Subject: powered leg for walking experiments

Hello,

We are a university group that studies how people walk on powered legs. We need a right-leg prosthesis with a driven knee and a driven ankle, complete with its shoe. It also needs a kneeling holder, so that able-bodied colleagues can try a new controller before amputees do. We would build two a year for our own laboratory and take them apart often.

Our test wearer weighs 60 kg. Please design for 900 N on the foot, forefoot included. In the holder the thigh pushes with up to 365 N forward and 160 N sideways. The knee needs 27 N m rated, 69 N m peak and 370 degrees a second; the ankle 40 N m, 96 N m and 280 degrees a second. The peaks return at every stride. The knee should bend to at least 75 degrees under the holder and 100 under a socket, the ankle at least 10 degrees toes up and 25 down.

Our sockets take the standard pyramid adapter, which is held by four M6 screws on a 36 mm square. Its seat may be at most 600 mm above the floor. Between shoe and seat, nothing may stand more than 60 mm inward of the leg's middle plane, or it hits the other leg. Complete with holder and shoe it should weigh 6.3 kg.

Battery (48 V, 150 W on average), computer and stop button stay in a backpack. If the supply fails, the knee must lower the wearer at no more than 60 degrees a second under 45 N m. We want to record all six components of the ground reaction, and the thigh's angle. Use is indoors and dry.

We can spend about 25,000 euros a leg, without the backpack. Our workshop mills, turns, welds, prints plastics and works sheet metal; local firms cast, mould, forge, grind, harden, laminate, anodise and make circuit boards.

Regards

The designer's answer:

**What a stride asks**

Two loads set the metalwork. The first is 900 N on the forefoot. About 145 mm ahead of the ankle it makes 0.145 x 900 = 130 N m, more than the ankle's 96 N m drive peak. The second is 160 N sideways at the top of the holder, some 310 mm above the knee axis. The peaks return every stride, so I must use a gear's repeated torque and not its momentary one.

**Where the two drives go**

An ankle drive on the ankle's own axis needs no linkage. But an actuator of this torque is 94 mm across, and it would hang 47 mm below the pivot, where a plain block needs 27 mm. It would also sit in the shoe's collar. At an estimated 1.85 kg, its inertia about the knee would be 1.85 x 0.365² = 0.25 kg m², against 1.85 x 0.21² = 0.08 at mid-shank. So it goes to mid-shank and drives the heel through a crank and a rod.

For the knee I consider a ball screw. Over 120 degrees a 50 mm arm shrinks to 25 mm at both ends, which asks 69 / 0.025 = 2.8 kN over an 87 mm stroke. The screw and its motor would fill the shank, where the ankle drive and electronics have to be. A round strain-wave actuator on the knee axis keeps the shank free.

The heights then add up: ankle pivot 115 mm, crank axis 155 mm higher, knee axis another 210 mm, adapter seat 58 mm above that. That makes 538 mm. Between the two 94 mm barrels there are 116 mm, enough for a 110 mm bay with both servo drives and a supply board.

The motor end of an actuator, with its encoder, reaches 65 mm from the middle plane, which breaks the 60 mm limit. So motors face outward and outputs inward, where the knee's cheek ends at 45.5 mm and the crank's at 48.5 mm.

**Gears and motors**

Both joints use a size 25 component set and a 69 mm frameless motor of 1.25 N m rated, 4 N m peak. At the knee a 50:1 set repeats 69 N m and is rated 27 N m, exactly the demand. At 75% efficiency the motor gives 69 / 50 / 0.75 = 1.8 N m. Its speed is 370 / 6 x 50 = 3,080 rpm, from a 3,600 rpm winding.

At the ankle, crank radius is 58 mm and heel lever 55 mm. A much longer heel lever would meet the shoe, and a much shorter crank would put the rod into the barrel. With the foot flat the linkage passes on 55.0 / 57.4 = 0.96 of the crank's torque, and at 26 degrees toes down 48.3 / 55.3 = 0.87. There, 96 N m asks 110 N m of the gear. The knee's set can't repeat that; a 100:1 set of the same size can. Its motor gives 110 / 100 / 0.75 = 1.5 N m and turns at up to 4,630 rpm, so it gets a 5,400 rpm winding.

Because the two sets share their outer sizes, the turned pieces are identical in both actuators. That serves the cost aim: four of each a year from one set-up, and one set of spares.

**Carrying the wearer on one cheek**

A fork round the knee would have to reach past motor and encoder. I use a single inner cheek on a crossed-roller bearing, and accept the bending. The knee cheek's middle is 39.5 mm off the load: 900 x 0.0395 = 36 N m, plus 160 x 0.266 = 43 N m from the side. At the sensor pocket 10.5 mm of thickness and 45 mm of net width remain: 78 N m / 827 mm³ = 95 MPa. Aluminium 7075-T6 yields near 500.

The forefoot load pulls the rod with 130 / 0.055 = 2.4 kN. In the 4.6 mm thread relief of the 42CrMo4 rod that is 144 MPa. The rod runs in the middle plane, 23 mm from the crank's bearing, which sees 2.4 + 2 x 55 / 68 = 4.0 kN of about 8.7 kN static. The crank's cheek is twisted as well as bent, so it is 15 mm thick where the knee's is 12 mm. Beside the shank's eye the heel lever is two 3.9 mm walls: 2,400 x 40 / 812 = 118 MPa.

At two legs a year no mould or die pays for itself. The structure is milled from 7075 plate and the round pieces are turned. Seats that must run true are finished in one chucking or clamping. The rotor shaft is 42CrMo4, hardened for its bearings and seal; the ankle pin is hardened stainless 420.

**Kneeling on it**

A carbon laminate holder would be lighter, but needs a mould for very few pieces. Cost decides for solid printed PETG, thickened where it works: about 3 mm at the calf's end, 7.5 mm at the top of the thigh, 17 mm under the knee. A 77 mm aluminium spreader lies between it and the bought four-hole anchor. Three bought webbing straps close it.

When the knee bends, the crank comes up toward the wearer's calf and would touch it at 94 degrees. A bolt-on stop with a TPU pad therefore takes the knee at 86, and the drive keeps to 85. Under a socket the stop comes off, a link in the socket's signal lead tells the drive, and the whole 115 degrees is free. TPU pads also end the other ranges.

**Power, leads and losing the supply**

Two leads come from the backpack, for power and for signals. They are clamped on the holder and 32 mm from the knee axis, so they bend only between the clamps. Motors and drives all ride on the shank. Across the ankle only the load cell's lead flexes. The drives sit on thermal pads on the bay's web, with no fan, since the average is only 150 W.

A friction brake would add width and mass at the knee. Instead the supply board damps the knee motor when supply, drive or torque-off line is lost, in bending only.

A six-axis load cell sits under the ankle block, and an inertial sensor on the knee bracket.

**Building and servicing**

Each actuator is built and turned over by hand before it goes into the leg. The ring screws are tightened while the rotor turns, so that the gear settles on its cam. Both actuators then slide into the bay frame and take eight M5 screws and four dowels. The lower shank, foot and rod follow, then the motor plugs, cover, tether leads and holder. Every lead on the board is plugged, and the rod comes off with two shoulder screws.

**Check against the brief**

- Knee torque and speed: each met by itself, 27 and 69 N m and 370 degrees a second, with no margin in the gear. Both motors' curves must show whether peak torque and full speed go together.
- Ankle torque and speed: 40 N m rated and 280 degrees a second met. The 96 N m peak is met with the foot flat, 0.96 x 110 = 105 N m, but not shown near 25 degrees toes down: friction in the rod's joints has to be worked out and taken off there. At 30 degrees the peak is 94 N m.
- Ranges: met. Knee 85 degrees under the holder (75 asked) and 115 under a socket (100); ankle 12 up (10) and 30 down (25).
- Adapter: met, four M6 on 36 mm, seat at 538 mm of 600.
- Inward reach: met, 53 mm at the inertial sensor, about 54 mm at its lead, of 60.
- 900 N on the foot: to be tested. The sections worked above stay under a quarter of yield. Their fatigue at threads, holes and corners must still be worked out. The ankle drive can't hold the forefoot's 130 N m; what exceeds its 96 N m turns the toes up until the crank's pad takes it through the rod.
- Holder loads: to be tested. I expect a thigh wall to give about 7 mm under 160 N. The stress under 365 N has to be calculated first.
- Mass: missed. My estimate is 7.7 kg against 6.3; the solid holder with its fittings is 1.65 kg of it. The rest is already 7.7 - 1.65 = 6.05 kg, and no holder can be built in the 0.25 kg left. Can your experiments take 7.7 kg, or is a carbon holder worth its mould to you, to come part of the way?
- 48 V: met, with 48 V motors and 100 V drives. 150 W average: to be tested, with the drives' temperature.
- Lowering on power loss: missed with a dead board, otherwise to be tested. I expect 38 degrees a second under 45 N m with the board charged. If the board starts dead, I expect about 130 for a moment, which misses the limit. Before anyone wears the leg, the damper must work without any charge, and be tested from dead under 45 N m.
- Ground reaction and thigh angle: met. The six-axis cell's 5 kN and 200 N m cover 900 N and 130 N m, and the inertial sensor turns with the thigh.
- Two a year, indoors: met, no mould is needed and nothing has to keep water out.
- Taking apart often: to be tested. Four dowels are pressed into both frame and housings; if their holes wear, they must be reamed for oversize dowels.
- Cost: not costed. Shared actuator pieces and the printed holder serve it. Before release, parts and machining must be quoted against the 25,000 euros.

The ankle has no damper and runs onto its pads, so a supply lost in mid-step can throw the wearer. Before anyone wears the leg, the board must damp its motor too; how hard has to be worked out, and the board may grow. None of these changes is in the model yet: it still has the solid printed holder and the overweight leg, and a supply board that needs charge to damp the knee and doesn't damp the ankle.

The shoe, 344 mm long, is large for a 60 kg wearer, and that stays open. What size does yours take? Foot and shoe must be chosen to it.

design.py (build123d, millimetres) builds the pieces and their assembly, and ends with product, the parts list, where each made piece names the folder of its shop programs. Its other words: bodies: what moves as one, the first standing still; joins: how the copies of a body hold; joints: a tree, each at 0 in the pose drawn; after: joints that move first; holds_by: the pair that keeps a setting, or hand, or load; loops: pins that close a linkage; couples: gears, screws, belts and cables; cables: drawn only; order: each copy with the way it comes from, and how far; show: about six seconds of the product at work; stands: false if it is held, hung or bolted down; mounted: what a wall, door or bench holds; comes_out: pulls right out; in_place: wound, tied or threaded where it sits; carries: the load of its use; yearly: how many are made in a year; spec: the ratings, loads, sizes and flows of such a product; drives: what moves each axis; unit: two parts of one bought reducer or screw; tolerances: datums, sizes and fits that matter, by piece. Part 1 of 4:

FILE: design.py
"""Powered knee-ankle prosthesis for a right leg, with its kneeling holder and shoe.

x is forward, y medial, z up. Pieces of the leg are drawn in side view: x forward, y up, z lateral, origin on their joint's axis.
"""

import functools
from bisect import bisect
from collections import namedtuple
from itertools import accumulate
from math import acos, atan2, copysign, cos, degrees, dist, hypot, pi, radians, sin, sqrt, tan

from build123d import *


# ---------------------------------------------------------------- axes and linkage
ANKLE_Z, LOWER_SHANK, UPPER_SHANK = 115, 155, 210
CRANK_Z = ANKLE_Z + LOWER_SHANK
KNEE_Z = CRANK_Z + UPPER_SHANK
BAY_Z = CRANK_Z + UPPER_SHANK / 2
KNEE_RANGE, ANKLE_RANGE = (-5, 115), (-12, 30)
OVERRUN = 1  # degrees from the end of a range to its stop
KNEELING = 85  # the end of the knee's range under the kneeling holder; the stop's pad gives 8 degrees more, and the crank would meet the calf at 94
KNEE_RATIO, ANKLE_RATIO = 50, 100  # two strain wave sets with the same outer sizes
CRANK_R, CRANK_DROOP = 58, 9
HEEL_PIN = (-55, 0)
TOE_OUT = 7

# ---------------------------------------------------------------- actuator; z stations count from the leg's middle plane
HOUSING_D, GEARCASE_D = 94, 90
HOUSING_OUT, HOUSING_STEP, LUG_FACE, HOUSING_IN = 16, -5, -7, -28
ROD_FLAT = 44  # on the back of the ankle's barrel: it passes the rod end with the crank's pad pressed right in
BLEND = 3.5
LEAD_IN = 0.5
# Strain wave component set, size 25
RING_D, RING_BORE, RING_FACE, RING_SEAT, RING_PCD = 85, 63.2, 1, -6, 79
CUP_D, CUP_WALL, CUP_FLOOR, CUP_SEAT, CUP_BOSS_D, CUP_PILOT, CUP_PCD = 63, 0.6, -13, -16, 40, 20, 30
WAVE_BACK, WAVE_WEB, WAVE_BORE, WAVE_PCD, WASHER_T = -5.3, -2.5, 24, 30, 2
WAVE_HUB_D, WAVE_HUB_BACK, SHAFT_PCD = 40, -5, 11
GLAND_D, GLAND_DEPTH, CASE_BORE = 72, 0.8, 70  # O-ring 70 x 1 on each face of the ring gear
# Crossed-roller bearing 60 x 76 x 8
ROLLER_BORE, ROLLER_D, ROLLER_SEAT, ROLLER_FACE, ROLLER_SHOULDER = 60, 76, -19, -27, 65
ROLLER_NIP = 0.03  # the flange's journal is faced this much shorter than its inner ring measures
CLAMP_D, CLAMP_T, CLAMP_PCD, CLAMP_GAP = 89, 3, 83, 0.4
OUTPUT_D, OUTPUT_PCD, OUTPUT_PILOT, PILOT_L, CHEEK_IN, CHEEK_OUT, OUTPUT_SINK, FLANGE_HOLLOW = 64, 46, 18, 5, -33.5, -45.5, 13, 14
# Frameless motor 69 x 16
STATOR_D, STATOR_BORE, STACK, WINDING_D, WINDING_L = 69, 42, (12, 28), 66, 5
ROTOR_D, ROTOR_BORE, ROTOR = 41, 30, (11.5, 28.5)
BOND = 0.04  # glue gap on a diameter
# Bearings 6803 and lip seal 17 x 23 x 3
JOURNAL_D, BEARING_D, BEARING_W, SHOULDER_D, HUB_D, FRONT_BEARING, REAR_BEARING = 17, 26, 5, 19.5, 32, 7, 32
SEAL_D, SEAL_W, SEAL_SEAT, SPRING_ROOM = 23, 3, 2.8, 1
SNAP_RING, SNAP_GROOVE = (19.7, 1.2), (16.2, 1.3)  # snap ring SW 17, without lugs, so that it touches the inner ring alone
HUB_NOSE, ROTOR_SEAT = (29, 11), 12.5  # the shield's hub is turned down where it enters the rotor
SHAFT_END, SHAFT_TIP, TIP_D, COLLAR_D, COLLAR_TOP, SHAFT_HOLLOW = -1, 43, 10, 33, 30, 11
ROTOR_HOLES = (24, 12, 4)  # circle, number and diameter of the holes that lighten the rotor's seat
MAGNET, MAGNET_TOP, MAGNET_SEAT = (6, 2.5), 50, 6.05
SHIELD_TOP, MOTOR_STEP, MOTOR_D, MOTOR_ROOM, MOTOR_WALL, MOTOR_FACE = 5, 21, 73, 67.5, 34, 41
LEAD_Z, LEAD_D = 30.5, 5.5  # three leads of 1.5 mm2 in a sleeve
LEAD_SLOT = (7, 40.5)  # width, and reach from the axis
COVER_D, COVER_SEAT, COVER_FACE, COVER_PILOT, COVER_PCD, COVER_RECESS = 54, 38.5, 42, 40, 47, 57.3
POST_D, POST_TOP, POST_BORE, WINDOW_W, WINDOW_FLOOR = 34, 53, 16, 12, 45
ENCODER_D, ENCODER_H, ENCODER_PCD, ENCODER_GRIP = 28, 12, 22, 7
SLIP, TIGHT = 0.03, 0.02  # on a diameter: the clearance of a pilot or bonded ring; the interference of a pressed ring or dowel, and the play of a floating ring
CENTRING = 0.01  # on a diameter: the clearance of the pilots that centre the wave generator in the ring gear
ROLLER_JOURNAL = ROLLER_BORE - TIGHT  # the middle of 60 g6: the crossed rollers' thin inner ring slides on, and is clamped by its faces
GRIND_STOCK = 0.2  # on a diameter

# ---------------------------------------------------------------- drive bay
BAY_HALF, RAIL_T, SHOULDER, TENON_L, NOTCH_HALF, NOTCH_ROOT = 35, 6, 50, 14, 18, 48.5
BAY_INNER, TENON_PLAY = BAY_HALF - RAIL_T, 0.1
BAY_END = UPPER_SHANK / 2 - SHOULDER
RAIL_SCREWS_Z, RAIL_DOWEL_Z = (9, -21), 1
WEB, WEB_END, WEB_R = (-8, -12), 37, 3.5
DRIVE, DRIVE_Y, DRIVE_HOLES, DRIVE_BASE, THERMAL_T = (47, 30, 20), 19, (42, 25), 3, 0.5
BOARD, BOARD_CORNER, BOARD_HOLES, SPACER_H = (52, 74, 1.6), 2, (44, 38), 3
BOARD_INLET, BOARD_OUTLET, BOARD_PHASES = (9.5, 7), (-8.3, 21.5), 7.4  # plugs: 48 V in and out, the knee's phases
BOARD_LINKS, BOARD_STOP, BOARD_SENSOR = ((-22.7, 29.2), (-20.7, -26.7)), (-20.7, -33), ((18.3, -33), (6.8, -33))  # plugs: torque off to each drive and in, load cell in and out
XT60, XT30, MR30 = (7.2, 29, 4), (5, 22, 2.5), (3.5, 21, 2.5)  # pitch, length from the pins to the back of the mated plug, height of the contacts
CONTACT_REACH = 8  # from the pins to the plug's contacts
BAY_COVER_T, BAY_COVER_ENDS, BAY_COVER_HOLES = 1, (BAY_END, 70, 66), (64, 76)
SOCKET, SOCKETS_Y, SOCKET_Z, SOCKET_FOOT = (7, 13, 20), (35, -51), -6, 3
TIE, TIE_HEAD, TIE_TAIL, TIE_OFF = (2.5, 0.8), 4, (38, 25), 8  # width and thickness; the tail's length and slope; from the middle of the plug
TETHER_Y, TETHER_Z = -28, (-20, 5)  # the power socket and the signal socket
STRAP_W, STRAP_T, COIL_X, COIL_OUT, STRAP_FRONT = 25, 1.5, (-52, 35), 42, 42

# ---------------------------------------------------------------- knee bracket, crank and stops
SWING_R, ROOT_R = 49, 4  # all that turns about an actuator stays outside the first; the second blends hub and arm into the cheek
LEVER_HOLLOWS = (8.5, 14.5)  # diameter and depth of the holes that lighten a lever's hub from the flange's side, between its screws
BRIDGE_HALF, BRIDGE_UNDER, BRIDGE_TOP, BRIDGE_OUT = 25, 43.5, 58, 36
CHEEK_POCKET, CHEEK_POCKET_DEPTH = (42, 18, 43), 1.5  # width, height, centre
PYRAMID_SQUARE = 36  # four-hole prosthetic adapter: M6 on a 36 mm square
PAD, PAD_CORNER, PAD_T, PAD_SINK, PAD_Z, KNEE_PAD_R = (20, 11), 3.5, 16, 2, -17.5, 51
PAD_FREE = PAD_T - PAD_SINK
NOTCH_L, EXTENSION_NOTCH, FLEXION_NOTCH = 23, (19, -1.5), (-15, 1)  # in the bridge, between the pyramid's screws: length; floor and middle
FLEXION_ROOT, FLEXION_NOSE, FLEXION_W = (47.5, 57.5), (-29.5, 43, 52.5), 22  # the rear pad: its heights on the floor; its nose, and the heights there
KNEE_LUG, KNEE_LUG_OUT, CRANK_LUG = (57, 4, 48.5, 35), 8.5, 64  # its tip's height and thickness, its front and the height of that; its lateral face; their tips
STOP_SIDES, STOP_PAD_Z, STOP_NOSE, STOP_BACK, STOP_FOOT, STOP_SCREW_Z, STOP_SINK = (-32, -3), -20, -27, -52, (6, -80), -10, 9  # the kneeling stop
STOP_RELIEF, STOP_RECESS = 4, (10.5, 1.5)  # diameter in its corner; diameter and depth over the rail screw's head
CRANK_OUT = CHEEK_IN - 15  # the outer face of the crank's cheek, which is thicker than the knee's
CRANK_HOLLOWS = (54, 7)  # circle and diameter of a second row of lightening holes in the crank's hub, left out at its arm and its dowel
BOSS_HALF, BOSS_TIP, BOSS_R, FORK_OUT, FORK_ROOF = 13, 69, 11, 16, 9.5
BOSS_STEP, BOSS_HEEL = (9, -29.5), 6  # the lower pad's step: under the pin, and its medial end; the rounding that passes the lower shank's seat
EYE_GAP, FORK_GAP, FORK_STEP = 9.1, 12, 6.5  # a fork fits the rod end's ball, and widens for its shank this far from the pin
PIN_D, PIN_L, PIN_SINK = 6, 30, 2  # ISO 7379 shoulder screw 6 x 30
EYE_D, EYE_W, BALL_D, BALL_W, EYE_REACH, EYE_FOOT = 18, 6.75, 12.7, 9, 30, (13, 11, 5)  # rod end PHS6, ISO 12240-4
ROD_D, ROD_THREAD, NUT_T = 10, 14, 3

# ---------------------------------------------------------------- lower shank, ankle and foot
SOLEPLATE_HALF, SOLEPLATE_W, SOLEPLATE, SHANK_FLANGE = 38, 32, 48, 6
SHANK_SCREWS, SHANK_DOWELS = (66, 18), 40
COLUMN_TOP, COLUMN_EYE, COLUMN_W, COLUMN_FILLET = 25, 14, 22, 3.5
POCKET_RIM, POCKET_RIB, POCKET_DEPTH, POCKET_ENDS = 3.5, 3, 9, (22, 92)
AXLE_D, AXLE_NECK, AXLE_THREAD, AXLE_SOCKET, AXLE_RECESS = 15, 10, 13, (5, 5), (19, 2)
BUSH_D, BUSH_L, BUSH_FLANGE, END_PLAY = 17, 9, (23, 1), 0.2  # flanged bush ISO 3547, 15 x 17 x 9
CLIP, CLIP_ALONG, CELL_LEAD_D = (12, 6), 0.45, 3
CHEEK_R, BLOCK_OUT, BLOCK_BASE, BLOCK_HALF, BLOCK_FLOOR, BLOCK_SLOT = 15, 23, -27, 21, -16, -34
BLOCK_GAP = COLUMN_W + 2 * BUSH_FLANGE[1] + END_PLAY
HEEL_R, HEEL_WINDOW = 10, (-31, 0, 16, 7)
HEEL_UNDER, HEEL_FILLET = -13, 9  # the heel lever's underside: its height at the ankle's axis, and its blend into the base
CELL_D, CELL_H, CELL_HUB, CELL_SQUARE, CELL_DOWELS, CELL_PCD, CELL_SINK = 65, 12, 38, 19, 30, 52, 6.5
ADAPTER_D, ADAPTER_H, ADAPTER_RIM, ADAPTER_RELIEF, ADAPTER_BORE, ADAPTER_SINK, KEEL_SCREWS = 68, 11, 1.5, (42, 1), 14, 5.5, 28
ADAPTER_HOLLOWS = (53, 10)  # circle and diameter of the holes that lighten it, between the load cell's screws
CELL_Z = ANKLE_Z + BLOCK_BASE - CELL_H
KEEL_Z, KEEL_T, KEEL_W, KEEL_WASHER = CELL_Z - ADAPTER_H, 9, 56, (6.4, 12, 1.6)
INSOLE_Z, FOOT_RIM, UPPER_T, WELT_H = 18, 84, 3.5, 6
# Shoe, in plan: height, heel, toe, half width at the heel and at the ball, length of the toe's curve
LAST = [(10, -98, 222, 44, 57, 80), (32, -98, 226, 45, 58, 80), (54, -94, 224, 45, 56, 80), (68, -90, 206, 45, 51, 75), (77, -88, 162, 45, 47, 62), (86, -86, 122, 44, 43, 55),
        (106, -81, 90, 42, 38, 48), (124, -78, 60, 38, 35, 34), (140, -77, 46, 34, 32, 28), (160, -78, 42, 32, 30, 26)]
SOLE = [(-1, -102, 216, 48, 61, 80), (10, -110, 226, 54, 67, 82), (24, -113, 231, 55, 67, 84), (42, -110, 231, 53, 63, 84), (66, -99, 228, 48, 59, 82)]
SOLE_NOTCHES, NOTCH_W, NOTCH_DEPTH = (-45, 30, 100, 168), 12, 9
WELT = [(-120, 64), (-85, 50), (-45, 40), (25, 36), (65, 28), (110, 20), (165, 17), (205, 25), (240, 40)]
COLLAR = [(-95, 126), (-72, 131), (-62, 118), (-53, 88), (-32, 72), (-2, 85), (19, 102), (26, 123), (30, 141), (39, 148), (60, 148)]
SADDLE = [(38, 38), (54, 50), (86, 79), (102, 88), (120, 86), (137, 77), (139, 66), (128, 47), (122, 24), (65, 32)]
VENT_D, VENT_PITCH, VENTS_AT, SADDLE_EYE_D, SADDLE_EYES = 2, (10, 9), Pos(108, 62) * Rot(0, 0, -20), 4, [(104, 78), (128, 72)]
TOE_CAP = [(186, 85), (192, 52), (208, 35), (245, 51), (245, 85)]
COUNTER = [(-112, 108), (-112, 70), (-45, 49), (-28, 48), (-58, 72), (-68, 108)]
INSTEP, LACE_W, EYELETS, EYELET_PITCH, EYELET_HALF = Plane((132, 0, 82), x_dir=(-2, 0, 1), z_dir=(1, 0, 2)), 6, 5, 21, 24
KNOT, LACE_ENDS = (62, 116), [(27, 50), (41, 56), (-22, 80)]

# ---------------------------------------------------------------- socket connection and holder
PLATE, PLATE_T, DOME_R, DOME_H, PYRAMID_H, PYRAMID_NECK, PYRAMID_FLARE = 48, 4, 26, 4.5, 10.5, 11, 15
RECEIVER_D, RECEIVER, RECEIVER_THREAD, ANCHOR_H, SET_SCREW_Z = 42, (6, 19), 36, 10, 13
ADAPTER_Z = KNEE_Z + BRIDGE_TOP
ANCHOR_Z = ADAPTER_Z + RECEIVER[1]
EAR, EAR_ANGLE = (27, 4, 6), 205  # radius, height and half width of the anchor's clamp ears
ANCHOR_TOP, ANCHOR_PLATE_T, ANCHOR_CORNER = 14, 5, 8  # its four-hole plate, bedded in the putty
SPREADER_D, SPREADER_T, SPREADER_BORE = 77, 4, 36
SEAT_D, SEAT_T, SEAT_SLEEVE, SEAT_WASHER = 78, 9, 10, (6.4, 18, 1.6)  # the holder's boss on the spreader
PUTTY, PUTTY_AT = (62, 70, 44), (0, 0, 604)
HOLDER_WALL, HOLDER_WRAP = 3, 130  # wall at the calf's end; angle of the rims
HOLDER_THIGH = (4.5, 0.42)  # what the wall gains at the thigh, and how far along the holder half of that is left
HOLDER_KNEE = (12, 0.43, 0.11, 45)  # what it gains under the knee, and the middle
LINER_T, LINER_WRAP = 6, 60
# Holder, across the leg: x and z of its closed side, x and z of its open side
HOLDER = [(98, 790, -102, 790, 88), (96, 735, -105, 752, 86), (91, 680, -106, 730, 82), (82, 632, -106, 719, 77), (57, 593, -107, 712, 72), (12, 574, -109, 709, 69),
          (-42, 571, -116, 709, 68), (-104, 568, -132, 712, 68), (-170, 564, -172, 712, 67), (-232, 562, -228, 696, 62), (-270, 557, -272, 672, 55), (-297, 550, -297, 652, 51)]
# Straps: x and z of the root, lean toward the heel, width, and height of the crown over the root
STRAPS = {"thigh": (-25, 762, 90, 38, 82), "calf": (-103, 663, 30, 38, 60), "ankle": (-276, 606, 0, 25, 66)}
WEBBING_T, STRAP_TIP, SLOT_PLAY = 2.5, 12, 0.75  # the tip ends so far above the root
STRAP_POST, POST_HEAD, POST_GRIP, POST_RISE = 5, (10, 1.2), (2.8, 1), 10  # the grip is on the wall and on the squeezed webbing
SHELF, SHELF_T, SHELF_R = [(8, -83), (-26, -117), (-81, -117), (-81, -92), (-62, -83)], 6, 8  # for the tether's couplers
COUPLERS_AT, COUPLER_THREAD, COUPLER_NUT = [(-67, -104), (-39, -104)], 16, (19, 3)  # M12 panel couplers: M16 x 1.5
LEAD_CLAMP, LEAD_CLAMP_REACH, LEAD_CLAMP_AT, LEAD_CLAMP_BOSS = (13.2, 6, 1), 11, (0.425, 80), (10, 1, 3)  # bore, width, thickness; the boss's diameter and height, and the wall under its nut
POWER_D, SIGNAL_D, LEAD_LEAN, PLUG_TURNS = 7, 6, 0.15, (35, 15)  # the tether's leads and their slope up the holder; its plugs are turned outward, away from the kneeling stop
BELLY_CLIP, CLIP_LAND = (0.53, -30), 0.3  # holds the inertial sensor's lead under the holder, on a flat
BUCKLE_AT, STRAP_TAB = (0.795, 116), (40, 22, 25)

# ---------------------------------------------------------------- standard threads: pitch, clearance hole, head diameter, key
THREADS = {2.5: (0.45, 2.9, 4.5, 2), 3: (0.5, 3.4, 5.5, 2.5), 4: (0.7, 4.5, 7, 3), 5: (0.8, 5.5, 8.5, 4), 6: (1, 6.6, 10, 5), 8: (1.25, 9, 13, 6), 12: (1, 13, 18, 10)}
DOWEL, DOWEL_PLAY = (4, 10), 0.07
SUNK_HEAD = 2.24  # ISO 10642, in thread diameters

UP, DOWN = (Align.CENTER, Align.CENTER, Align.MIN), (Align.CENTER, Align.CENTER, Align.MAX)


# ================================================================ geometry helpers
def turned(x, y, angle):
    a = radians(angle)
    return x * cos(a) - y * sin(a), x * sin(a) + y * cos(a)


def bolt_circle(d, count, z, start=0):
    return [(*turned(d / 2, 0, start + 360 * k / count), z) for k in range(count)]


def corners(size, z, y=0):
    return [(i * size[0] / 2, y + j * size[1] / 2, z) for i, j in ((1, 1), (-1, 1), (-1, -1), (1, -1))]


def tangent(radius, point, side):
    """Where a line from the point touches a circle about the origin."""
    return turned(radius, 0, degrees(atan2(point[1], point[0]) + side * acos(radius / hypot(*point))))


def half_section(*steps):
    """The section of a round piece from its corners (diameter, z) or (diameter, z, chamfer)."""
    points, ring = [], [Vector(s[0] / 2, s[1]) for s in steps]
    for k, step in enumerate(steps):
        here = ring[k]
        points += [here + (other - here).normalized() * step[2] for other in (ring[k - 1], ring[(k + 1) % len(ring)])] if len(step) > 2 else [here]
    return Face(Wire.make_polygon([(p.X, 0, p.Y) for p in points]))


def hollow_corners(outline):
    """The inside corners of the sketch that is being built."""
    face = outline.faces()[0]
    inside = lambda v: sum(face.is_inside(Vector(v) + Vector(*turned(0.3, 0, a))) for a in range(5, 360, 15))
    return [v for v in outline.vertices() if inside(v) > 12]


Holes = namedtuple("Holes", "name at way kind d depth through counterbore countersink", defaults=(False, None, None))


def core(holes):
    """Diameter and depth of the drill that goes first."""
    if holes.kind == "tap":
        return holes.d - THREADS[holes.d][0], holes.depth + 4 * THREADS[holes.d][0]
    return (round(holes.d - 0.2, 1), holes.depth + 1) if holes.kind == "ream" else (holes.d, holes.depth)


def cut_holes(*patterns):
    """Cuts drilled, tapped and reamed holes into the part that is being built."""
    for holes in patterns:
        with Locations(*[Plane(mouth, z_dir=-Vector(holes.way)).location for mouth in holes.at]):
            Cylinder(holes.d / 2, holes.depth, align=DOWN, mode=Mode.SUBTRACT)
            if holes.counterbore:
                Cylinder(holes.counterbore[0] / 2, holes.counterbore[1], align=DOWN, mode=Mode.SUBTRACT)
            if holes.countersink:
                Cone(0, holes.countersink / 2, holes.countersink / 2, align=DOWN, mode=Mode.SUBTRACT)
            if not holes.through:
                d, depth = core(holes)
                Cylinder(d / 2, depth, align=DOWN, mode=Mode.SUBTRACT)
                with Locations((0, 0, -depth)):
                    Cone(0, d / 2, 0.3 * d, align=DOWN, mode=Mode.SUBTRACT)


def between(rows, s):
    """The row at s (0 to 1) on curves that pass through the given rows and never overshoot them."""
    steps = [dist(a, b) for a, b in zip(rows, rows[1:])]
    rates = [[(v - u) / h for u, v in zip(a, b)] for a, b, h in zip(rows, rows[1:], steps)]
    slopes = [rates[0], *([2 * p * q / (p + q) if p * q > 0 else 0 for p, q in zip(a, b)] for a, b in zip(rates, rates[1:])), rates[-1]]
    run = [0, *accumulate(steps)]
    k = min(bisect(run, s * run[-1]) - 1, len(steps) - 1)
    t, h = (s * run[-1] - run[k]) / steps[k], steps[k]
    return [(1 + 2 * t) * (1 - t) ** 2 * a + t * (1 - t) ** 2 * h * p + t * t * (3 - 2 * t) * b + t * t * (t - 1) * h * q for a, b, p, q in zip(rows[k], rows[k + 1], slopes[k], slopes[k + 1])]


def crossing(f, low, high):
    """Where f changes its sign."""
    side = f(low) > 0
    while high - low > 1e-5:
        middle = (low + high) / 2
        low, high = (middle, high) if (f(middle) > 0) == side else (low, middle)
    return low


def crank_angle(ankle):
    """How far the crank turns from its drawn place when the toes go down by that angle."""
    x, y = turned(*HEEL_PIN, -ankle)
    reach = hypot(x, y - LOWER_SHANK)
    return degrees(atan2(y - LOWER_SHANK, -x) + acos((CRANK_R**2 + reach**2 - ROD_L**2) / (2 * CRANK_R * reach))) + CRANK_DROOP


CRANK_PIN = turned(-CRANK_R, 0, CRANK_DROOP)
ROD_L = dist((CRANK_PIN[0], CRANK_PIN[1] + LOWER_SHANK), HEEL_PIN)
ROD_LEAN = degrees(atan2(HEEL_PIN[0] - CRANK_PIN[0], CRANK_PIN[1] + LOWER_SHANK - HEEL_PIN[1]))
CRANK_RANGE = tuple(crank_angle(a) for a in ANKLE_RANGE)

# ================================================================ hole patterns
IN, OUT = (0, 0, -1), (0, 0, 1)
CLEAR = {d: row[1] for d, row in THREADS.items()}
ring_circle = lambda z: bolt_circle(RING_PCD, 12, z, 15)
clamp_circle = lambda z: bolt_circle(CLAMP_PCD, 12, z)
cup_circle = lambda z: bolt_circle(CUP_PCD, 9, z, 110)
output_circle = lambda z: bolt_circle(OUTPUT_PCD, 9, z, 90)
output_dowel = lambda z: bolt_circle(OUTPUT_PCD, 1, z, 270)
wave_circle = lambda z: bolt_circle(WAVE_PCD, 4, z, 45)
shaft_circle = lambda z: bolt_circle(SHAFT_PCD, 4, z)
cover_circle = lambda z: bolt_circle(COVER_PCD, 4, z, 45)
encoder_circle = lambda z: bolt_circle(ENCODER_PCD, 2, z, 90)
shank_screws = lambda y: [(x, y, z) for x, z, _ in corners(SHANK_SCREWS, 0)]
shank_dowels = lambda y: [(i * SHANK_DOWELS / 2, y, 0) for i in (1, -1)]
cell_circle = lambda z: bolt_circle(CELL_PCD, 6, z, 30)
keel_screws = lambda z: bolt_circle(KEEL_SCREWS, 2, z, -TOE_OUT)
drive_screws = lambda z: [p for y in (DRIVE_Y, -DRIVE_Y) for p in corners(DRIVE_HOLES, z, y)]
RAIL_SCREW_Y = SHOULDER + TENON_L / 2
SPLICE_Y, PRONG_W = UPPER_SHANK / 2 - RAIL_SCREW_Y, BAY_INNER - NOTCH_HALF
FLANGE_T = CUP_SEAT - ROLLER_FACE
COLUMN_END = LOWER_SHANK - SOLEPLATE

RING_TAPS = Holes("ring gear screws", ring_circle(RING_SEAT), IN, "tap", 3, 9)
CLAMP_TAPS = Holes("clamp ring screws", clamp_circle(HOUSING_IN), OUT, "tap", 3, 8)
tenon_taps = lambda way: [Holes("rail screws", [(i * BAY_INNER, way * RAIL_SCREW_Y, z) for z in RAIL_SCREWS_Z], (-i, 0, 0), "tap", 5, PRONG_W, True) for i in (1, -1)]
tenon_dowels = lambda way: [Holes("splice dowels", [(i * BAY_INNER, way * RAIL_SCREW_Y, RAIL_DOWEL_Z)], (-i, 0, 0), "ream", DOWEL[0] - TIGHT, PRONG_W, True) for i in (1, -1)]
STOP_TAP = Holes("kneeling stop's screw", [(-BAY_INNER, -RAIL_SCREW_Y, STOP_SCREW_Z)], (1, 0, 0), "tap", 6, PRONG_W, True)
STOP_HOLE = Holes("screw", [(STOP_BACK, -RAIL_SCREW_Y, STOP_SCREW_Z)], (1, 0, 0), "drill", CLEAR[6], -BAY_HALF - STOP_BACK, True, (11, STOP_SINK))
STOP_HEAD_ROOM = Holes("room for the rail screw's head", [(-BAY_HALF, -RAIL_SCREW_Y, RAIL_SCREWS_Z[1])], (-1, 0, 0), "drill", *STOP_RECESS)
SOLEPLATE_HOLES = [Holes("lower shank screws", shank_screws(-SOLEPLATE), (0, 1, 0), "tap", 5, 10), Holes("dowels", shank_dowels(-SOLEPLATE), (0, 1, 0), "ream", DOWEL[0] + DOWEL_PLAY, 5.5)]
MOTOR_HOLES = [Holes("ring gear screws", ring_circle(MOTOR_STEP), IN, "drill", CLEAR[3], MOTOR_STEP - SHIELD_TOP, True), Holes("cover screws", cover_circle(COVER_SEAT), IN, "tap", 2.5, COVER_SEAT - MOTOR_WALL, True)]
COVER_HOLES = [Holes("cover screws", cover_circle(COVER_FACE), IN, "drill", CLEAR[2.5], COVER_FACE - COVER_SEAT, True), Holes("encoder screws", encoder_circle(POST_TOP), IN, "tap", 2.5, 6)]
SHIELD_HOLES = Holes("ring gear screws", ring_circle(SHIELD_TOP), IN, "drill", CLEAR[3], SHIELD_TOP - RING_FACE, True)
SHAFT_TAPS = Holes("wave generator screws", shaft_circle(SHAFT_END), OUT, "tap", 3, 7)
SHAFT_HOLES = Holes("lightening holes", bolt_circle(*ROTOR_HOLES[:2], COLLAR_TOP, 180 / ROTOR_HOLES[1]), IN, "drill", ROTOR_HOLES[2], COLLAR_TOP - ROTOR_SEAT, True)
WAVE_HUB_HOLES = [Holes("shaft screws", shaft_circle(WAVE_HUB_BACK), OUT, "drill", CLEAR[3], SHAFT_END - WAVE_HUB_BACK, True),
                  Holes("cam screws", wave_circle(WAVE_HUB_BACK), OUT, "drill", CLEAR[3], WAVE_WEB - WAVE_HUB_BACK, True, countersink=3 * SUNK_HEAD)]
FLANGE_HOLES = [Holes("cup and output screws", cup_circle(ROLLER_FACE) + output_circle(ROLLER_FACE), OUT, "tap", 5, FLANGE_T, True), Holes("dowel", output_dowel(ROLLER_FACE), OUT, "ream", DOWEL[0] - TIGHT, 6)]
CLAMP_HOLES = Holes("clamp ring screws", clamp_circle(HOUSING_IN - CLAMP_T), OUT, "drill", CLEAR[3], CLAMP_T, True)
output_holes = lambda face: [Holes("output screws", output_circle(face), OUT, "drill", CLEAR[5], ROLLER_FACE - face, True, (10, OUTPUT_SINK + CHEEK_OUT - face)),
                             Holes("dowel", output_dowel(face), OUT, "ream", DOWEL[0] + DOWEL_PLAY, ROLLER_FACE - face, True)]
lever_holes = lambda face: Holes("lightening holes", cup_circle(ROLLER_FACE), IN, "drill", LEVER_HOLLOWS[0], LEVER_HOLLOWS[1] + CHEEK_OUT - face)
CRANK_RIM_HOLES = Holes("outer lightening holes", [(x, y, z) for x, y, z in bolt_circle(CRANK_HOLLOWS[0], 9, ROLLER_FACE, 270)[1:] if x > -OUTPUT_D / 3], IN, "drill", CRANK_HOLLOWS[1], lever_holes(CRANK_OUT).depth)
SENSOR_TAPS = Holes("inertial sensor screws", [(i * 15, CHEEK_POCKET[2], CHEEK_OUT + CHEEK_POCKET_DEPTH) for i in (1, -1)], OUT, "tap", 2.5, 5)
PYRAMID_TAPS = Holes("pyramid screws", [(x, BRIDGE_TOP, z) for x, z, _ in corners((PYRAMID_SQUARE,) * 2, 0)], (0, -1, 0), "tap", 6, 15, True)
CRANK_PIN_HOLES = [Holes("pin thread", [(-CRANK_R, 0, CRANK_OUT)], OUT, "tap", 5, 30.5, True, (6, 20.5)), Holes("crank pin", [(-CRANK_R, 0, FORK_OUT)], IN, "ream", PIN_D, PIN_SINK + PIN_L + 0.5, False, (11, PIN_SINK))]
RAIL_HOLES = [Holes("rail screws", [(i * BAY_HALF, j * SPLICE_Y, z) for j in (1, -1) for z in RAIL_SCREWS_Z], (-i, 0, 0), "drill", CLEAR[5], RAIL_T, True) for i in (1, -1)]
RAIL_DOWELS = [Holes("splice dowels", [(i * BAY_HALF, j * SPLICE_Y, RAIL_DOWEL_Z) for j in (1, -1)], (-i, 0, 0), "ream", DOWEL[0] - TIGHT, RAIL_T, True) for i in (1, -1)]
RAIL_STOP_HOLE = Holes("kneeling stop's screw", [(-BAY_HALF, SPLICE_Y, STOP_SCREW_Z)], (1, 0, 0), "drill", CLEAR[6], RAIL_T, True)
SOCKET_TAPS = Holes("motor sockets", [(BAY_HALF, y, SOCKET_Z) for y in SOCKETS_Y], (-1, 0, 0), "tap", 3, RAIL_T, True)
TETHER_TAP = Holes("tether sockets", [(-BAY_HALF, TETHER_Y, z) for z in TETHER_Z], (1, 0, 0), "tap", 12, RAIL_T, True)
DRIVE_TAPS = Holes("drive screws", drive_screws(WEB[1]), OUT, "tap", 2.5, WEB[0] - WEB[1], True)
BOARD_TAPS = Holes("board screws", corners(BOARD_HOLES, WEB[1]), OUT, "tap", 3, WEB[0] - WEB[1], True)
BAY_COVER_TAPS = Holes("cover screws", corners(BAY_COVER_HOLES, HOUSING_IN), OUT, "tap", 3, 8)
COLUMN_HOLES = [Holes("screws", shank_screws(COLUMN_END), (0, -1, 0), "drill", CLEAR[5], SHANK_FLANGE, True), Holes("dowels", shank_dowels(COLUMN_END), (0, -1, 0), "ream", DOWEL[0] - TIGHT, 5)]
NECK_HOLE = Holes("ankle pin's neck", [(0, 0, BLOCK_OUT)], IN, "ream", AXLE_NECK, 2 * BLOCK_OUT, True, AXLE_RECESS)
HEEL_HOLE = Holes("heel pin", [(*HEEL_PIN, FORK_OUT)], IN, "ream", PIN_D, 2 * FORK_OUT, True, (11, PIN_SINK))
BLOCK_HOLES = [Holes("load cell screws", [(x, BLOCK_BASE, z) for x, z, _ in corners((CELL_SQUARE,) * 2, 0)], (0, 1, 0), "tap", 6, 8.5),
               Holes("dowels", [(i * CELL_DOWELS / 2, BLOCK_BASE, 0) for i in (1, -1)], (0, 1, 0), "ream", DOWEL[0] - TIGHT, 6)]
ADAPTER_HOLES = [Holes("load cell screws", cell_circle(0), OUT, "drill", CLEAR[5], ADAPTER_H, True, (9.5, ADAPTER_SINK)), Holes("keel screws", keel_screws(0), OUT, "tap", 6, ADAPTER_H - ADAPTER_RELIEF[1], True),
                 Holes("lightening holes", bolt_circle(ADAPTER_HOLLOWS[0], 6, 0), OUT, "drill", ADAPTER_HOLLOWS[1], ADAPTER_H, True)]


# ================================================================ actuator housings
def knee_stop_face(end, height, behind=0):
    """A point on or behind the face that a pad of the knee bracket meets, past that end of the range."""
    if end:
        return turned(FLEXION_NOSE[0] - behind, height, KNEE_RANGE[1] + OVERRUN / 2)
    return turned(EXTENSION_NOTCH[0] + PAD_T + behind, height, KNEE_RANGE[0] - OVERRUN)


def crank_stop_face(end, radius):
    return turned(-radius, BOSS_HALF + PAD_FREE if end else -BOSS_STEP[0] - PAD_FREE, CRANK_DROOP - CRANK_RANGE[end] + (-OVERRUN if end else OVERRUN))


def housing_outline(joint, d, lugs=False, middle=True):
    """The barrel with its forked tenon toward the bay and its stop lugs; the knee's lug and the lower shank's seat end short of the medial face."""
    way = -1 if joint == "knee" else 1
    with BuildSketch() as outline:
        with Locations((0, way * SHOULDER / 2)):
            Rectangle(2 * BAY_HALF, SHOULDER)
        with Locations((0, way * RAIL_SCREW_Y)):
            Rectangle(2 * BAY_INNER - TENON_PLAY, TENON_L)
        with Locations((0, way * (NOTCH_ROOT + TENON_L))):
            Rectangle(2 * NOTCH_HALF, 2 * TENON_L, mode=Mode.SUBTRACT)
        if joint == "knee":
            Polygon(knee_stop_face(1, 20), (-80, 10), knee_stop_face(1, 70), align=None, mode=Mode.SUBTRACT)
        if joint == "ankle" and middle:
            with Locations((0, -SOLEPLATE / 2)):
                Rectangle(2 * SOLEPLATE_HALF, SOLEPLATE)
        if lugs and joint == "knee" and middle:
            tip, thick, *front = KNEE_LUG
            Polygon(knee_stop_face(0, 0), tangent(GEARCASE_D / 2 - 1, front, -1), tuple(front), knee_stop_face(0, tip, thick), knee_stop_face(0, tip), align=None)
        if lugs and joint == "ankle":
            for end, edge in ((0, -SOLEPLATE), (1, SHOULDER)):
                root, tip = crank_stop_face(end, OUTPUT_D / 2), crank_stop_face(end, CRANK_LUG)
                Polygon(*[root, tip, (tip[0], edge), (root[0], edge)][::-1 if end else 1], align=None)
        Circle(d / 2)
        if joint == "ankle" and not lugs:
            with Locations((-ROD_FLAT, 0)):
                Rectangle(d, d, align=(Align.MAX, Align.CENTER), mode=Mode.SUBTRACT)
        fillet([v for v in hollow_corners(outline) if abs(way * v.Y - SHOULDER) > 0.1], BLEND)
    return outline.sketch


def housing(joint):
    way = -1 if joint == "knee" else 1
    barrel, gearcase, bare = housing_outline(joint, HOUSING_D), housing_outline(joint, GEARCASE_D, True), housing_outline(joint, GEARCASE_D, True, False)
    lugged = housing_outline(joint, HOUSING_D, joint == "knee")
    with BuildPart() as part:
        layers = [(HOUSING_OUT, KNEE_LUG_OUT, barrel), (KNEE_LUG_OUT, HOUSING_STEP, lugged), (HOUSING_STEP, LUG_FACE, lugged & gearcase), (LUG_FACE, -SOLEPLATE_W / 2, gearcase), (-SOLEPLATE_W / 2, HOUSING_IN, bare)]
        for top, bottom, outline in layers:
            extrude(Pos(0, 0, bottom) * outline, amount=top - bottom, dir=OUT)
        bores = half_section((0, HOUSING_OUT), (RING_D + 2 * LEAD_IN, HOUSING_OUT), (RING_D, HOUSING_OUT - LEAD_IN), (RING_D, RING_SEAT), (GLAND_D, RING_SEAT), (GLAND_D, RING_SEAT - GLAND_DEPTH),
                             (CASE_BORE, RING_SEAT - GLAND_DEPTH), (CASE_BORE, ROLLER_SEAT), (ROLLER_D, ROLLER_SEAT), (ROLLER_D, HOUSING_IN + LEAD_IN), (ROLLER_D + 2 * LEAD_IN, HOUSING_IN), (0, HOUSING_IN))
        revolve(bores, Axis.Z, mode=Mode.SUBTRACT)
        chamfer([e for e in part.edges().filter_by(Axis.Z) if abs(e.center().X) > BAY_INNER - 1 and way * e.center().Y > SHOULDER + TENON_L - 1], LEAD_IN)
        cut_holes(RING_TAPS, CLAMP_TAPS, *tenon_taps(way), *tenon_dowels(way), *(SOLEPLATE_HOLES if joint == "ankle" else [STOP_TAP]))
    return part.part


def make_knee_housing():
    return housing("knee")


def make_ankle_housing():
    return housing("ankle")


KNEELING_TOP = turned(-BRIDGE_HALF, KNEE_PAD_R - PAD[1] / 2, KNEELING + OVERRUN)[1] - PAD_FREE
KNEELING_PAD = Plane((-KNEE_PAD_R, KNEELING_TOP - PAD_SINK, STOP_PAD_Z), x_dir=OUT, z_dir=(0, 1, 0))


def kneeling_stop_outline():
    """It sits on the housing's own flexion stop, and its foot bears on the rear rail; a hole relieves the corner between them."""
    (x0, y0), (x1, y1), (thick, foot), top = knee_stop_face(1, 0), knee_stop_face(1, BRIDGE_TOP), STOP_FOOT, KNEELING_TOP
    corner, nose = ((x, y0 + (y1 - y0) * (x - x0) / (x1 - x0)) for x in (-BAY_HALF, STOP_NOSE))
    with BuildSketch() as outline:
        Polygon((-BRIDGE_TOP, top), (-BRIDGE_TOP, top - thick), (STOP_BACK, -SHOULDER), (STOP_BACK, -SHOULDER - TENON_L), (-BAY_HALF - thick, foot), (-BAY_HALF, foot), corner, nose, (STOP_NOSE, top), align=None)
        Circle(SWING_R, mode=Mode.SUBTRACT)
        fillet(hollow_corners(outline), 3.1)
    return outline.sketch, Holes("corner relief", [(*corner, STOP_SIDES[1])], IN, "drill", STOP_RELIEF, STOP_SIDES[1] - STOP_SIDES[0], True)


def make_kneeling_stop():
    """Its pad takes the bridge before the crank reaches the holder's calf; it comes off when a socket is fitted"""
    (outline, relief), (medial, lateral) = kneeling_stop_outline(), STOP_SIDES
    with BuildPart() as part:
        extrude(Pos(0, 0, medial) * outline, amount=lateral - medial, dir=OUT)
        extrude(KNEELING_PAD * pad_outline(0.2), amount=PAD_T, mode=Mode.SUBTRACT)
        cut_holes(relief, STOP_HOLE, STOP_HEAD_ROOM)
    return part.part


# ================================================================ turned pieces of both actuators
def lead_slot():
    """The motor's lead lies in it while the stator slides in, and so clocks the stator"""
    width, reach = LEAD_SLOT
    with BuildSketch() as outline:
        with Locations((0, width - reach)):
            SlotOverall(2 * width, width, rotation=90)
    return outline.sketch


def make_motor_housing():
    with BuildPart() as part:
        revolve(half_section((STATOR_D, SHIELD_TOP, LEAD_IN), (RING_D - CENTRING, SHIELD_TOP, LEAD_IN), (RING_D - CENTRING, MOTOR_STEP, 0.5), (MOTOR_D, MOTOR_STEP), (MOTOR_D, MOTOR_FACE, 1.5), (COVER_RECESS, MOTOR_FACE, 0.3),
                             (COVER_RECESS, COVER_SEAT), (COVER_PILOT, COVER_SEAT, LEAD_IN), (COVER_PILOT, MOTOR_WALL), (MOTOR_ROOM, MOTOR_WALL), (MOTOR_ROOM, STACK[1]), (STATOR_D, STACK[1])), Axis.Z)
        extrude(Pos(0, 0, SHIELD_TOP) * lead_slot(), amount=MOTOR_WALL - SHIELD_TOP, dir=OUT, mode=Mode.SUBTRACT)
        cut_holes(*MOTOR_HOLES)
    return part.part


def make_motor_cover():
    floor = REAR_BEARING + BEARING_W + SPRING_ROOM
    with BuildPart() as part:
        revolve(half_section((BEARING_D + TIGHT, REAR_BEARING, LEAD_IN), (HUB_D, REAR_BEARING, 0.3), (HUB_D, MOTOR_WALL), (COVER_PILOT - CENTRING, MOTOR_WALL, LEAD_IN), (COVER_PILOT - CENTRING, COVER_SEAT), (COVER_D, COVER_SEAT, 0.5),
                             (COVER_D, COVER_FACE, 0.5), (POST_D, COVER_FACE), (POST_D, POST_TOP, 1), (POST_BORE, POST_TOP, LEAD_IN), (POST_BORE, floor), (BEARING_D + TIGHT, floor)), Axis.Z)
        with Locations((0, 0, WINDOW_FLOOR)):
            Box(COVER_D, WINDOW_W, POST_TOP, align=UP, mode=Mode.SUBTRACT)
        cut_holes(*COVER_HOLES)
    return part.part


def make_bearing_shield():
    """The wall between motor and gear; its bearing is bonded in, and takes the wave generator's 160 N of thrust both ways"""
    gland, top = RING_FACE + GLAND_DEPTH, FRONT_BEARING + BEARING_W
    with BuildPart() as part:
        revolve(half_section((SHOULDER_D, gland), (GLAND_D, gland), (GLAND_D, RING_FACE), (RING_D - CENTRING, RING_FACE, LEAD_IN), (RING_D - CENTRING, SHIELD_TOP, 0.3), (HUB_D, SHIELD_TOP), (HUB_D, HUB_NOSE[1], 0.3), HUB_NOSE, (HUB_NOSE[0], top, 0.3),
                             (BEARING_D + TIGHT, top, LEAD_IN), (BEARING_D + TIGHT, FRONT_BEARING), (SEAL_D, FRONT_BEARING, 0.3), (SEAL_D, SEAL_SEAT), (SHOULDER_D, SEAL_SEAT)), Axis.Z)
        cut_holes(SHIELD_HOLES)
    return part.part


def make_rotor_shaft():
    """Carries wave generator, rotor and magnet carrier; the front bearing's inner ring lies between a shoulder and a snap ring"""
    front, rear, journal, (groove, width) = FRONT_BEARING + BEARING_W, REAR_BEARING + BEARING_W, JOURNAL_D + TIGHT / 2, SNAP_GROOVE
    with BuildPart() as part:
        revolve(half_section((0, SHAFT_END), (journal, SHAFT_END, LEAD_IN), (journal, FRONT_BEARING - width), (groove, FRONT_BEARING - width), (groove, FRONT_BEARING), (journal, FRONT_BEARING), (journal, front),
                             (SHOULDER_D, front), (SHOULDER_D, ROTOR_SEAT), (ROTOR_BORE - BOND, ROTOR_SEAT, LEAD_IN), (ROTOR_BORE - BOND, ROTOR[1]),
                             (COLLAR_D, ROTOR[1]), (COLLAR_D, COLLAR_TOP, 0.3), (SHOULDER_D, COLLAR_TOP), (SHOULDER_D, REAR_BEARING), (journal, REAR_BEARING), (journal, rear, LEAD_IN), (TIP_D, rear),
                             (TIP_D, SHAFT_TIP, 0.3), (MAGNET_SEAT, SHAFT_TIP), (MAGNET_SEAT, SHAFT_HOLLOW), (0, SHAFT_HOLLOW)), Axis.Z)
        cut_holes(SHAFT_TAPS, SHAFT_HOLES)
    return part.part


def make_snap_ring():
    (d, thick), bore = SNAP_RING, SNAP_GROOVE[0]
    with BuildPart() as part:
        with BuildSketch():
            Circle(d / 2)
            Circle(bore / 2, mode=Mode.SUBTRACT)
            Rectangle(d, thick, align=(Align.MIN, Align.CENTER), mode=Mode.SUBTRACT)
        extrude(amount=-thick)
    return part.part


def make_wave_hub():
    """Carries the catalogue cam, by its 24 H7 bore and four M3 on 30, on the rotor shaft's end"""
    spigot, recess = WAVE_BORE - CENTRING, JOURNAL_D + TIGHT / 2 + CENTRING
    with BuildPart() as part:
        revolve(half_section((0, WAVE_HUB_BACK), (WAVE_HUB_D, WAVE_HUB_BACK, 0.3), (WAVE_HUB_D, WAVE_WEB, 0.3), (spigot, WAVE_WEB), (spigot, RING_FACE, LEAD_IN), (recess, RING_FACE, 0.3), (recess, SHAFT_END), (0, SHAFT_END)), Axis.Z)
        cut_holes(*WAVE_HUB_HOLES)
    return part.part

def make_magnet_carrier():
    """Keeps the encoder's magnet, poled across its diameter, clear of the steel shaft, which would short its field"""
    tail, floor = SHAFT_TIP - MAGNET[1] + 0.3, MAGNET_TOP - MAGNET[1]
    with BuildPart() as part:
        revolve(half_section((0, tail), (MAGNET[0], tail, 0.3), (MAGNET[0], SHAFT_TIP), (TIP_D, SHAFT_TIP), (TIP_D, MAGNET_TOP, 0.3), (MAGNET_SEAT, MAGNET_TOP), (MAGNET_SEAT, floor), (0, floor)), Axis.Z)
    return part.part


def make_output_flange():
    """Joins the cup to the bracket or crank"""
    nose, tail, shoulder = CUP_SEAT + 2.5, ROLLER_FACE - PILOT_L, ROLLER_SEAT - ROLLER_NIP
    with BuildPart() as part:
        revolve(half_section((0, nose), (0, ROLLER_SEAT), (FLANGE_HOLLOW, ROLLER_SEAT), (FLANGE_HOLLOW, tail), (OUTPUT_PILOT - SLIP, tail, LEAD_IN), (OUTPUT_PILOT - SLIP, ROLLER_FACE), (ROLLER_JOURNAL, ROLLER_FACE, LEAD_IN),
                             (ROLLER_JOURNAL, shoulder), (ROLLER_SHOULDER, shoulder), (ROLLER_SHOULDER, CUP_SEAT, 0.3), (CUP_PILOT - SLIP, CUP_SEAT), (CUP_PILOT - SLIP, nose, LEAD_IN)), Axis.Z)
        cut_holes(*FLANGE_HOLES)
    return part.part


def make_clamp_ring():
    face = HOUSING_IN - CLAMP_T
    with BuildPart() as part:
        revolve(half_section((CASE_BORE, face, 0.3), (CLAMP_D, face, 0.3), (CLAMP_D, HOUSING_IN - CLAMP_GAP, 0.3), (ROLLER_D - 0.1, HOUSING_IN - CLAMP_GAP), (ROLLER_D - 0.1, ROLLER_FACE, 0.3), (CASE_BORE, ROLLER_FACE, 0.3)), Axis.Z)
        cut_holes(CLAMP_HOLES)
    return part.part


def make_cup_washer():
    """Spreads the screws' load over the cup's boss"""
    with BuildPart() as part:
        with BuildSketch():
            Circle(CUP_BOSS_D / 2)
            Circle(CUP_PILOT / 2, mode=Mode.SUBTRACT)
            with Locations(*cup_circle(0)):
                Circle(CLEAR[5] / 2, mode=Mode.SUBTRACT)
        extrude(amount=WASHER_T)
    return part.part


# ================================================================ knee bracket and crank
def pad_outline(play=0):
    with BuildSketch() as outline:
        RectangleRounded(PAD[0] + play, PAD[1] + play, PAD_CORNER + play / 2)
    return outline.sketch


EXTENSION_PAD = Plane((EXTENSION_NOTCH[0], KNEE_PAD_R, EXTENSION_NOTCH[1]), x_dir=OUT, z_dir=(1, 0, 0))
FLEXION_PAD = Pos(0, 0, FLEXION_NOTCH[1] - FLEXION_W / 2)
CRANK_PADS = [Plane((-CRANK_R, i * (face - PAD_SINK), PAD_Z), x_dir=OUT, z_dir=(0, i, 0)) for i, face in ((1, BOSS_HALF), (-1, BOSS_STEP[0]))]


def make_stop_pad():
    """Polyurethane of 90 Shore A. It stops a rotor from its joint's full speed within 6 degrees, below the gear's momentary torque"""
    with BuildPart() as part:
        extrude(pad_outline(), amount=PAD_T)
    return part.part


def flexion_pad_outline():
    floor, (nose, *face) = FLEXION_NOTCH[0], FLEXION_NOSE
    with BuildSketch() as outline:
        Polygon((floor, FLEXION_ROOT[0]), (floor, FLEXION_ROOT[1]), (nose, face[1]), (nose, face[0]), align=None)
    return outline.sketch


def make_flexion_pad():
    """Ends the range under a socket: it leans the way it moves, and gives 4.8 degrees before the bridge meets the housing"""
    with BuildPart() as part:
        extrude(flexion_pad_outline(), amount=FLEXION_W, dir=OUT)
    return part.part


def root_groove():
    with BuildSketch(Plane.XZ) as section:
        with Locations((OUTPUT_D / 2, CHEEK_IN)):
            RectangleRounded(SWING_R - OUTPUT_D / 2, 4 * ROOT_R, ROOT_R, align=Align.MIN)
    return section.sketch


def lever(cheek, face, arm, arm_end):
    """Adds a cheek with that outer face, its hub on the output flange and its arm over the housing to the part that is being built."""
    root = CHEEK_IN + ROOT_R
    extrude(Pos(0, 0, face) * cheek, amount=root - face, dir=OUT)
    revolve(root_groove(), Axis.Z, mode=Mode.SUBTRACT)
    extrude(Pos(0, 0, root) * arm, amount=arm_end - root, dir=OUT)
    with Locations((0, 0, root)):
        Cylinder(OUTPUT_D / 2, ROLLER_FACE - root, align=UP)
    revolve(half_section((0, face), (OUTPUT_PILOT + 2 * LEAD_IN, face), (OUTPUT_PILOT, face + LEAD_IN), (OUTPUT_PILOT, ROLLER_FACE - LEAD_IN), (OUTPUT_PILOT + 2 * LEAD_IN, ROLLER_FACE), (0, ROLLER_FACE)), Axis.Z, mode=Mode.SUBTRACT)
    cut_holes(*output_holes(face), lever_holes(face))


def bridge_outline():
    with BuildSketch() as outline:
        with Locations((0, (BRIDGE_UNDER + BRIDGE_TOP) / 2)):
            Rectangle(2 * BRIDGE_HALF, BRIDGE_TOP - BRIDGE_UNDER)
        Circle(SWING_R, mode=Mode.SUBTRACT)
    return outline.sketch


def cheek_outline():
    x, y = tangent(OUTPUT_D / 2, (BRIDGE_HALF, sqrt(SWING_R**2 - BRIDGE_HALF**2)), -1)
    with BuildSketch() as outline:
        Circle(OUTPUT_D / 2)
        with BuildLine():
            Polyline((x, y), (BRIDGE_HALF, sqrt(SWING_R**2 - BRIDGE_HALF**2)), (BRIDGE_HALF, BRIDGE_TOP), (-BRIDGE_HALF, BRIDGE_TOP), (-BRIDGE_HALF, sqrt(SWING_R**2 - BRIDGE_HALF**2)), (-x, y), close=True)
        make_face()
    return outline.sketch


def cheek_pocket():
    with BuildSketch() as outline:
        with Locations((0, CHEEK_POCKET[2])):
            RectangleRounded(*CHEEK_POCKET[:2], BLEND)
    return outline.sketch


def make_knee_bracket():
    with BuildPart() as part:
        lever(cheek_outline(), CHEEK_OUT, bridge_outline(), BRIDGE_OUT)
        extrude(Pos(0, 0, CHEEK_OUT) * cheek_pocket(), amount=CHEEK_POCKET_DEPTH, dir=OUT, mode=Mode.SUBTRACT)
        with Locations(*[(floor + copysign(BRIDGE_HALF / 2, floor), KNEE_PAD_R, middle) for floor, middle in (EXTENSION_NOTCH, FLEXION_NOTCH)]):
            Box(BRIDGE_HALF, BRIDGE_HALF, NOTCH_L, mode=Mode.SUBTRACT)
        cut_holes(PYRAMID_TAPS, SENSOR_TAPS)
    return part.part


def boss_outline():
    with BuildSketch() as outline:
        with Locations((-BOSS_TIP / 2, 0)):
            RectangleRounded(BOSS_TIP, 2 * BOSS_HALF, BOSS_R)
        Circle(SWING_R, mode=Mode.SUBTRACT)
        fillet(outline.vertices().group_by(Axis.X)[-1].sort_by(Axis.Y)[0], BOSS_HEEL)
    return outline.sketch


def crank_outline():
    root = -sqrt(SWING_R**2 - BOSS_HALF**2)
    x, y = tangent(OUTPUT_D / 2, (root, BOSS_HALF), -1)
    with BuildSketch() as outline:
        Circle(OUTPUT_D / 2)
        with Locations((-BOSS_TIP / 2, 0)):
            RectangleRounded(BOSS_TIP, 2 * BOSS_HALF, BOSS_R)
        Polygon((x, y), (root + 6, BOSS_HALF), (root + 6, -BOSS_HALF), (x, -y), align=None)
        fillet(hollow_corners(outline), 8)
    return outline.sketch


def make_crank():
    with BuildPart() as part:
        lever(crank_outline(), CRANK_OUT, boss_outline(), FORK_OUT)
        for gap, roof in ((FORK_GAP, -FORK_STEP), (EYE_GAP, FORK_ROOF)):
            with Locations((-CRANK_R, roof - BOSS_HALF, 0)):
                Box(2 * BOSS_HALF, 2 * BOSS_HALF, gap, mode=Mode.SUBTRACT)
        with Locations((-CRANK_R, -BOSS_STEP[0], BOSS_STEP[1])):
            Box(2 * BOSS_HALF, BOSS_HALF, -BOSS_STEP[1], align=(Align.CENTER, Align.MAX, Align.MIN), mode=Mode.SUBTRACT)
        for seat in CRANK_PADS:
            extrude(seat * pad_outline(0.2), amount=PAD_T, mode=Mode.SUBTRACT)
        cut_holes(*CRANK_PIN_HOLES, CRANK_RIM_HOLES)
    return part.part


# ================================================================ drive bay
def bay_window(way):
    with BuildSketch() as outline:
        with Locations((0, way * (WEB_END + BAY_END / 2))):
            RectangleRounded(2 * BAY_INNER, BAY_END, WEB_R)
    return outline.sketch


def make_bay_frame():
    with BuildPart() as part:
        with Locations((0, 0, HOUSING_IN)):
            Box(2 * BAY_HALF, 2 * BAY_END, HOUSING_OUT - HOUSING_IN, align=UP)
        for floor, side in zip(WEB, (UP, DOWN)):
            with Locations((0, 0, floor)):
                Box(2 * BAY_INNER, 2 * BAY_END, BAY_HALF, align=side, mode=Mode.SUBTRACT)
        for way in (1, -1):
            extrude(Pos(0, 0, WEB[1]) * bay_window(way), amount=WEB[0] - WEB[1], mode=Mode.SUBTRACT)
        cut_holes(*RAIL_HOLES, *RAIL_DOWELS, RAIL_STOP_HOLE, SOCKET_TAPS, TETHER_TAP, DRIVE_TAPS, BOARD_TAPS, BAY_COVER_TAPS)
    return part.part


def make_bay_cover():
    rear, front, lower = BAY_COVER_ENDS
    with BuildPart() as part:
        with BuildSketch() as outline:
            Polygon((-BAY_HALF, -lower), (BAY_HALF, -lower), (BAY_HALF, front), (0, front), (0, rear), (-BAY_HALF, rear), align=None)
            with Locations((0, UPPER_SHANK / 2), (0, -UPPER_SHANK / 2)):
                Circle(GEARCASE_D / 2 + 1, mode=Mode.SUBTRACT)
            fillet([v for v in outline.vertices() if abs(v.X) > BAY_INNER], 2)
            with Locations(*corners(BAY_COVER_HOLES, 0)):
                Circle(CLEAR[3] / 2, mode=Mode.SUBTRACT)
        extrude(amount=BAY_COVER_T)
    return part.part


def make_supply_board():
    """Each drive's fuse, surge clamp, storage and torque-off lines, the knee's one-way, current-limited damper and the load cell's plug"""
    with BuildPart() as part:
        with BuildSketch():
            RectangleRounded(*BOARD[:2], BOARD_CORNER)
            with Locations(*corners(BOARD_HOLES, 0)):
                Circle(3.2 / 2, mode=Mode.SUBTRACT)
        extrude(amount=BOARD[2])
    return part.part


def make_thermal_pad():
    with BuildPart() as part:
        with BuildSketch():
            Rectangle(*DRIVE[:2])
            with Locations(*corners(DRIVE_HOLES, 0)):
                Circle(CLEAR[2.5] / 2, mode=Mode.SUBTRACT)
        extrude(amount=THERMAL_T)
    return part.part


# ================================================================ lower shank, rod and ankle
def column_half(y):
    return COLUMN_EYE + (COLUMN_TOP - COLUMN_EYE) * y / (COLUMN_END - SHANK_FLANGE)


def column_outline():
    under = COLUMN_END - SHANK_FLANGE
    x, y = tangent(COLUMN_EYE, (COLUMN_TOP, under), -1)
    with BuildSketch() as outline:
        Circle(COLUMN_EYE)
        Polygon((x, y), (COLUMN_TOP, under), (-COLUMN_TOP, under), (-x, y), align=None)
        with Locations((0, COLUMN_END - SHANK_FLANGE / 2)):
            Rectangle(2 * SOLEPLATE_HALF, SHANK_FLANGE)
        fillet(hollow_corners(outline), COLUMN_FILLET)
    return outline.sketch


def column_pockets():
    low, high = POCKET_ENDS
    with BuildSketch() as outline:
        Polygon((POCKET_RIB / 2, low), (column_half(low) - POCKET_RIM, low), (column_half(high) - POCKET_RIM, high), (POCKET_RIB / 2, high), align=None)
        fillet(outline.vertices(), COLUMN_FILLET)
        mirror(about=Plane.YZ)
    return outline.sketch


def make_lower_shank():
    with BuildPart() as part:
        extrude(column_outline(), amount=COLUMN_W / 2, both=True)
        with Locations((0, COLUMN_END - SHANK_FLANGE / 2, 0)):
            Box(2 * SOLEPLATE_HALF, SHANK_FLANGE, SOLEPLATE_W)
        for side in (1, -1):
            extrude(Pos(0, 0, side * COLUMN_W / 2) * column_pockets(), amount=POCKET_DEPTH, dir=(0, 0, -side), mode=Mode.SUBTRACT)
        Cylinder(BUSH_D / 2, COLUMN_W, mode=Mode.SUBTRACT)
        chamfer([e for e in part.edges().filter_by(GeomType.CIRCLE) if abs(e.radius - BUSH_D / 2) < 0.01], LEAD_IN)
        cut_holes(*COLUMN_HOLES)
    return part.part


def block_cheek():
    x, y = tangent(CHEEK_R, (BLOCK_HALF, BLOCK_BASE), 1)
    with BuildSketch() as outline:
        Circle(CHEEK_R)
        Polygon((BLOCK_HALF, BLOCK_BASE), (x, y), (-x, y), (-BLOCK_HALF, BLOCK_BASE), align=None)
    return outline.sketch


def block_outline():
    slope = degrees(atan2(-HEEL_PIN[1], -HEEL_PIN[0]) + pi / 2 - acos((CHEEK_R - HEEL_R) / hypot(*HEEL_PIN)))
    heel = lambda angle: Vector(HEEL_PIN) + Vector(turned(HEEL_R, 0, angle))
    with BuildSketch() as outline:
        add(block_cheek())
        with Locations(HEEL_PIN):
            Circle(HEEL_R)
        Polygon(turned(CHEEK_R, 0, 90 + slope), heel(90 + slope), heel(270), (0, HEEL_UNDER), align=None)
        fillet(hollow_corners(outline), HEEL_FILLET)
    return outline.sketch


def heel_window():
    with BuildSketch() as outline:
        with Locations(HEEL_WINDOW[:2]):
            SlotOverall(*HEEL_WINDOW[2:])
    return outline.sketch
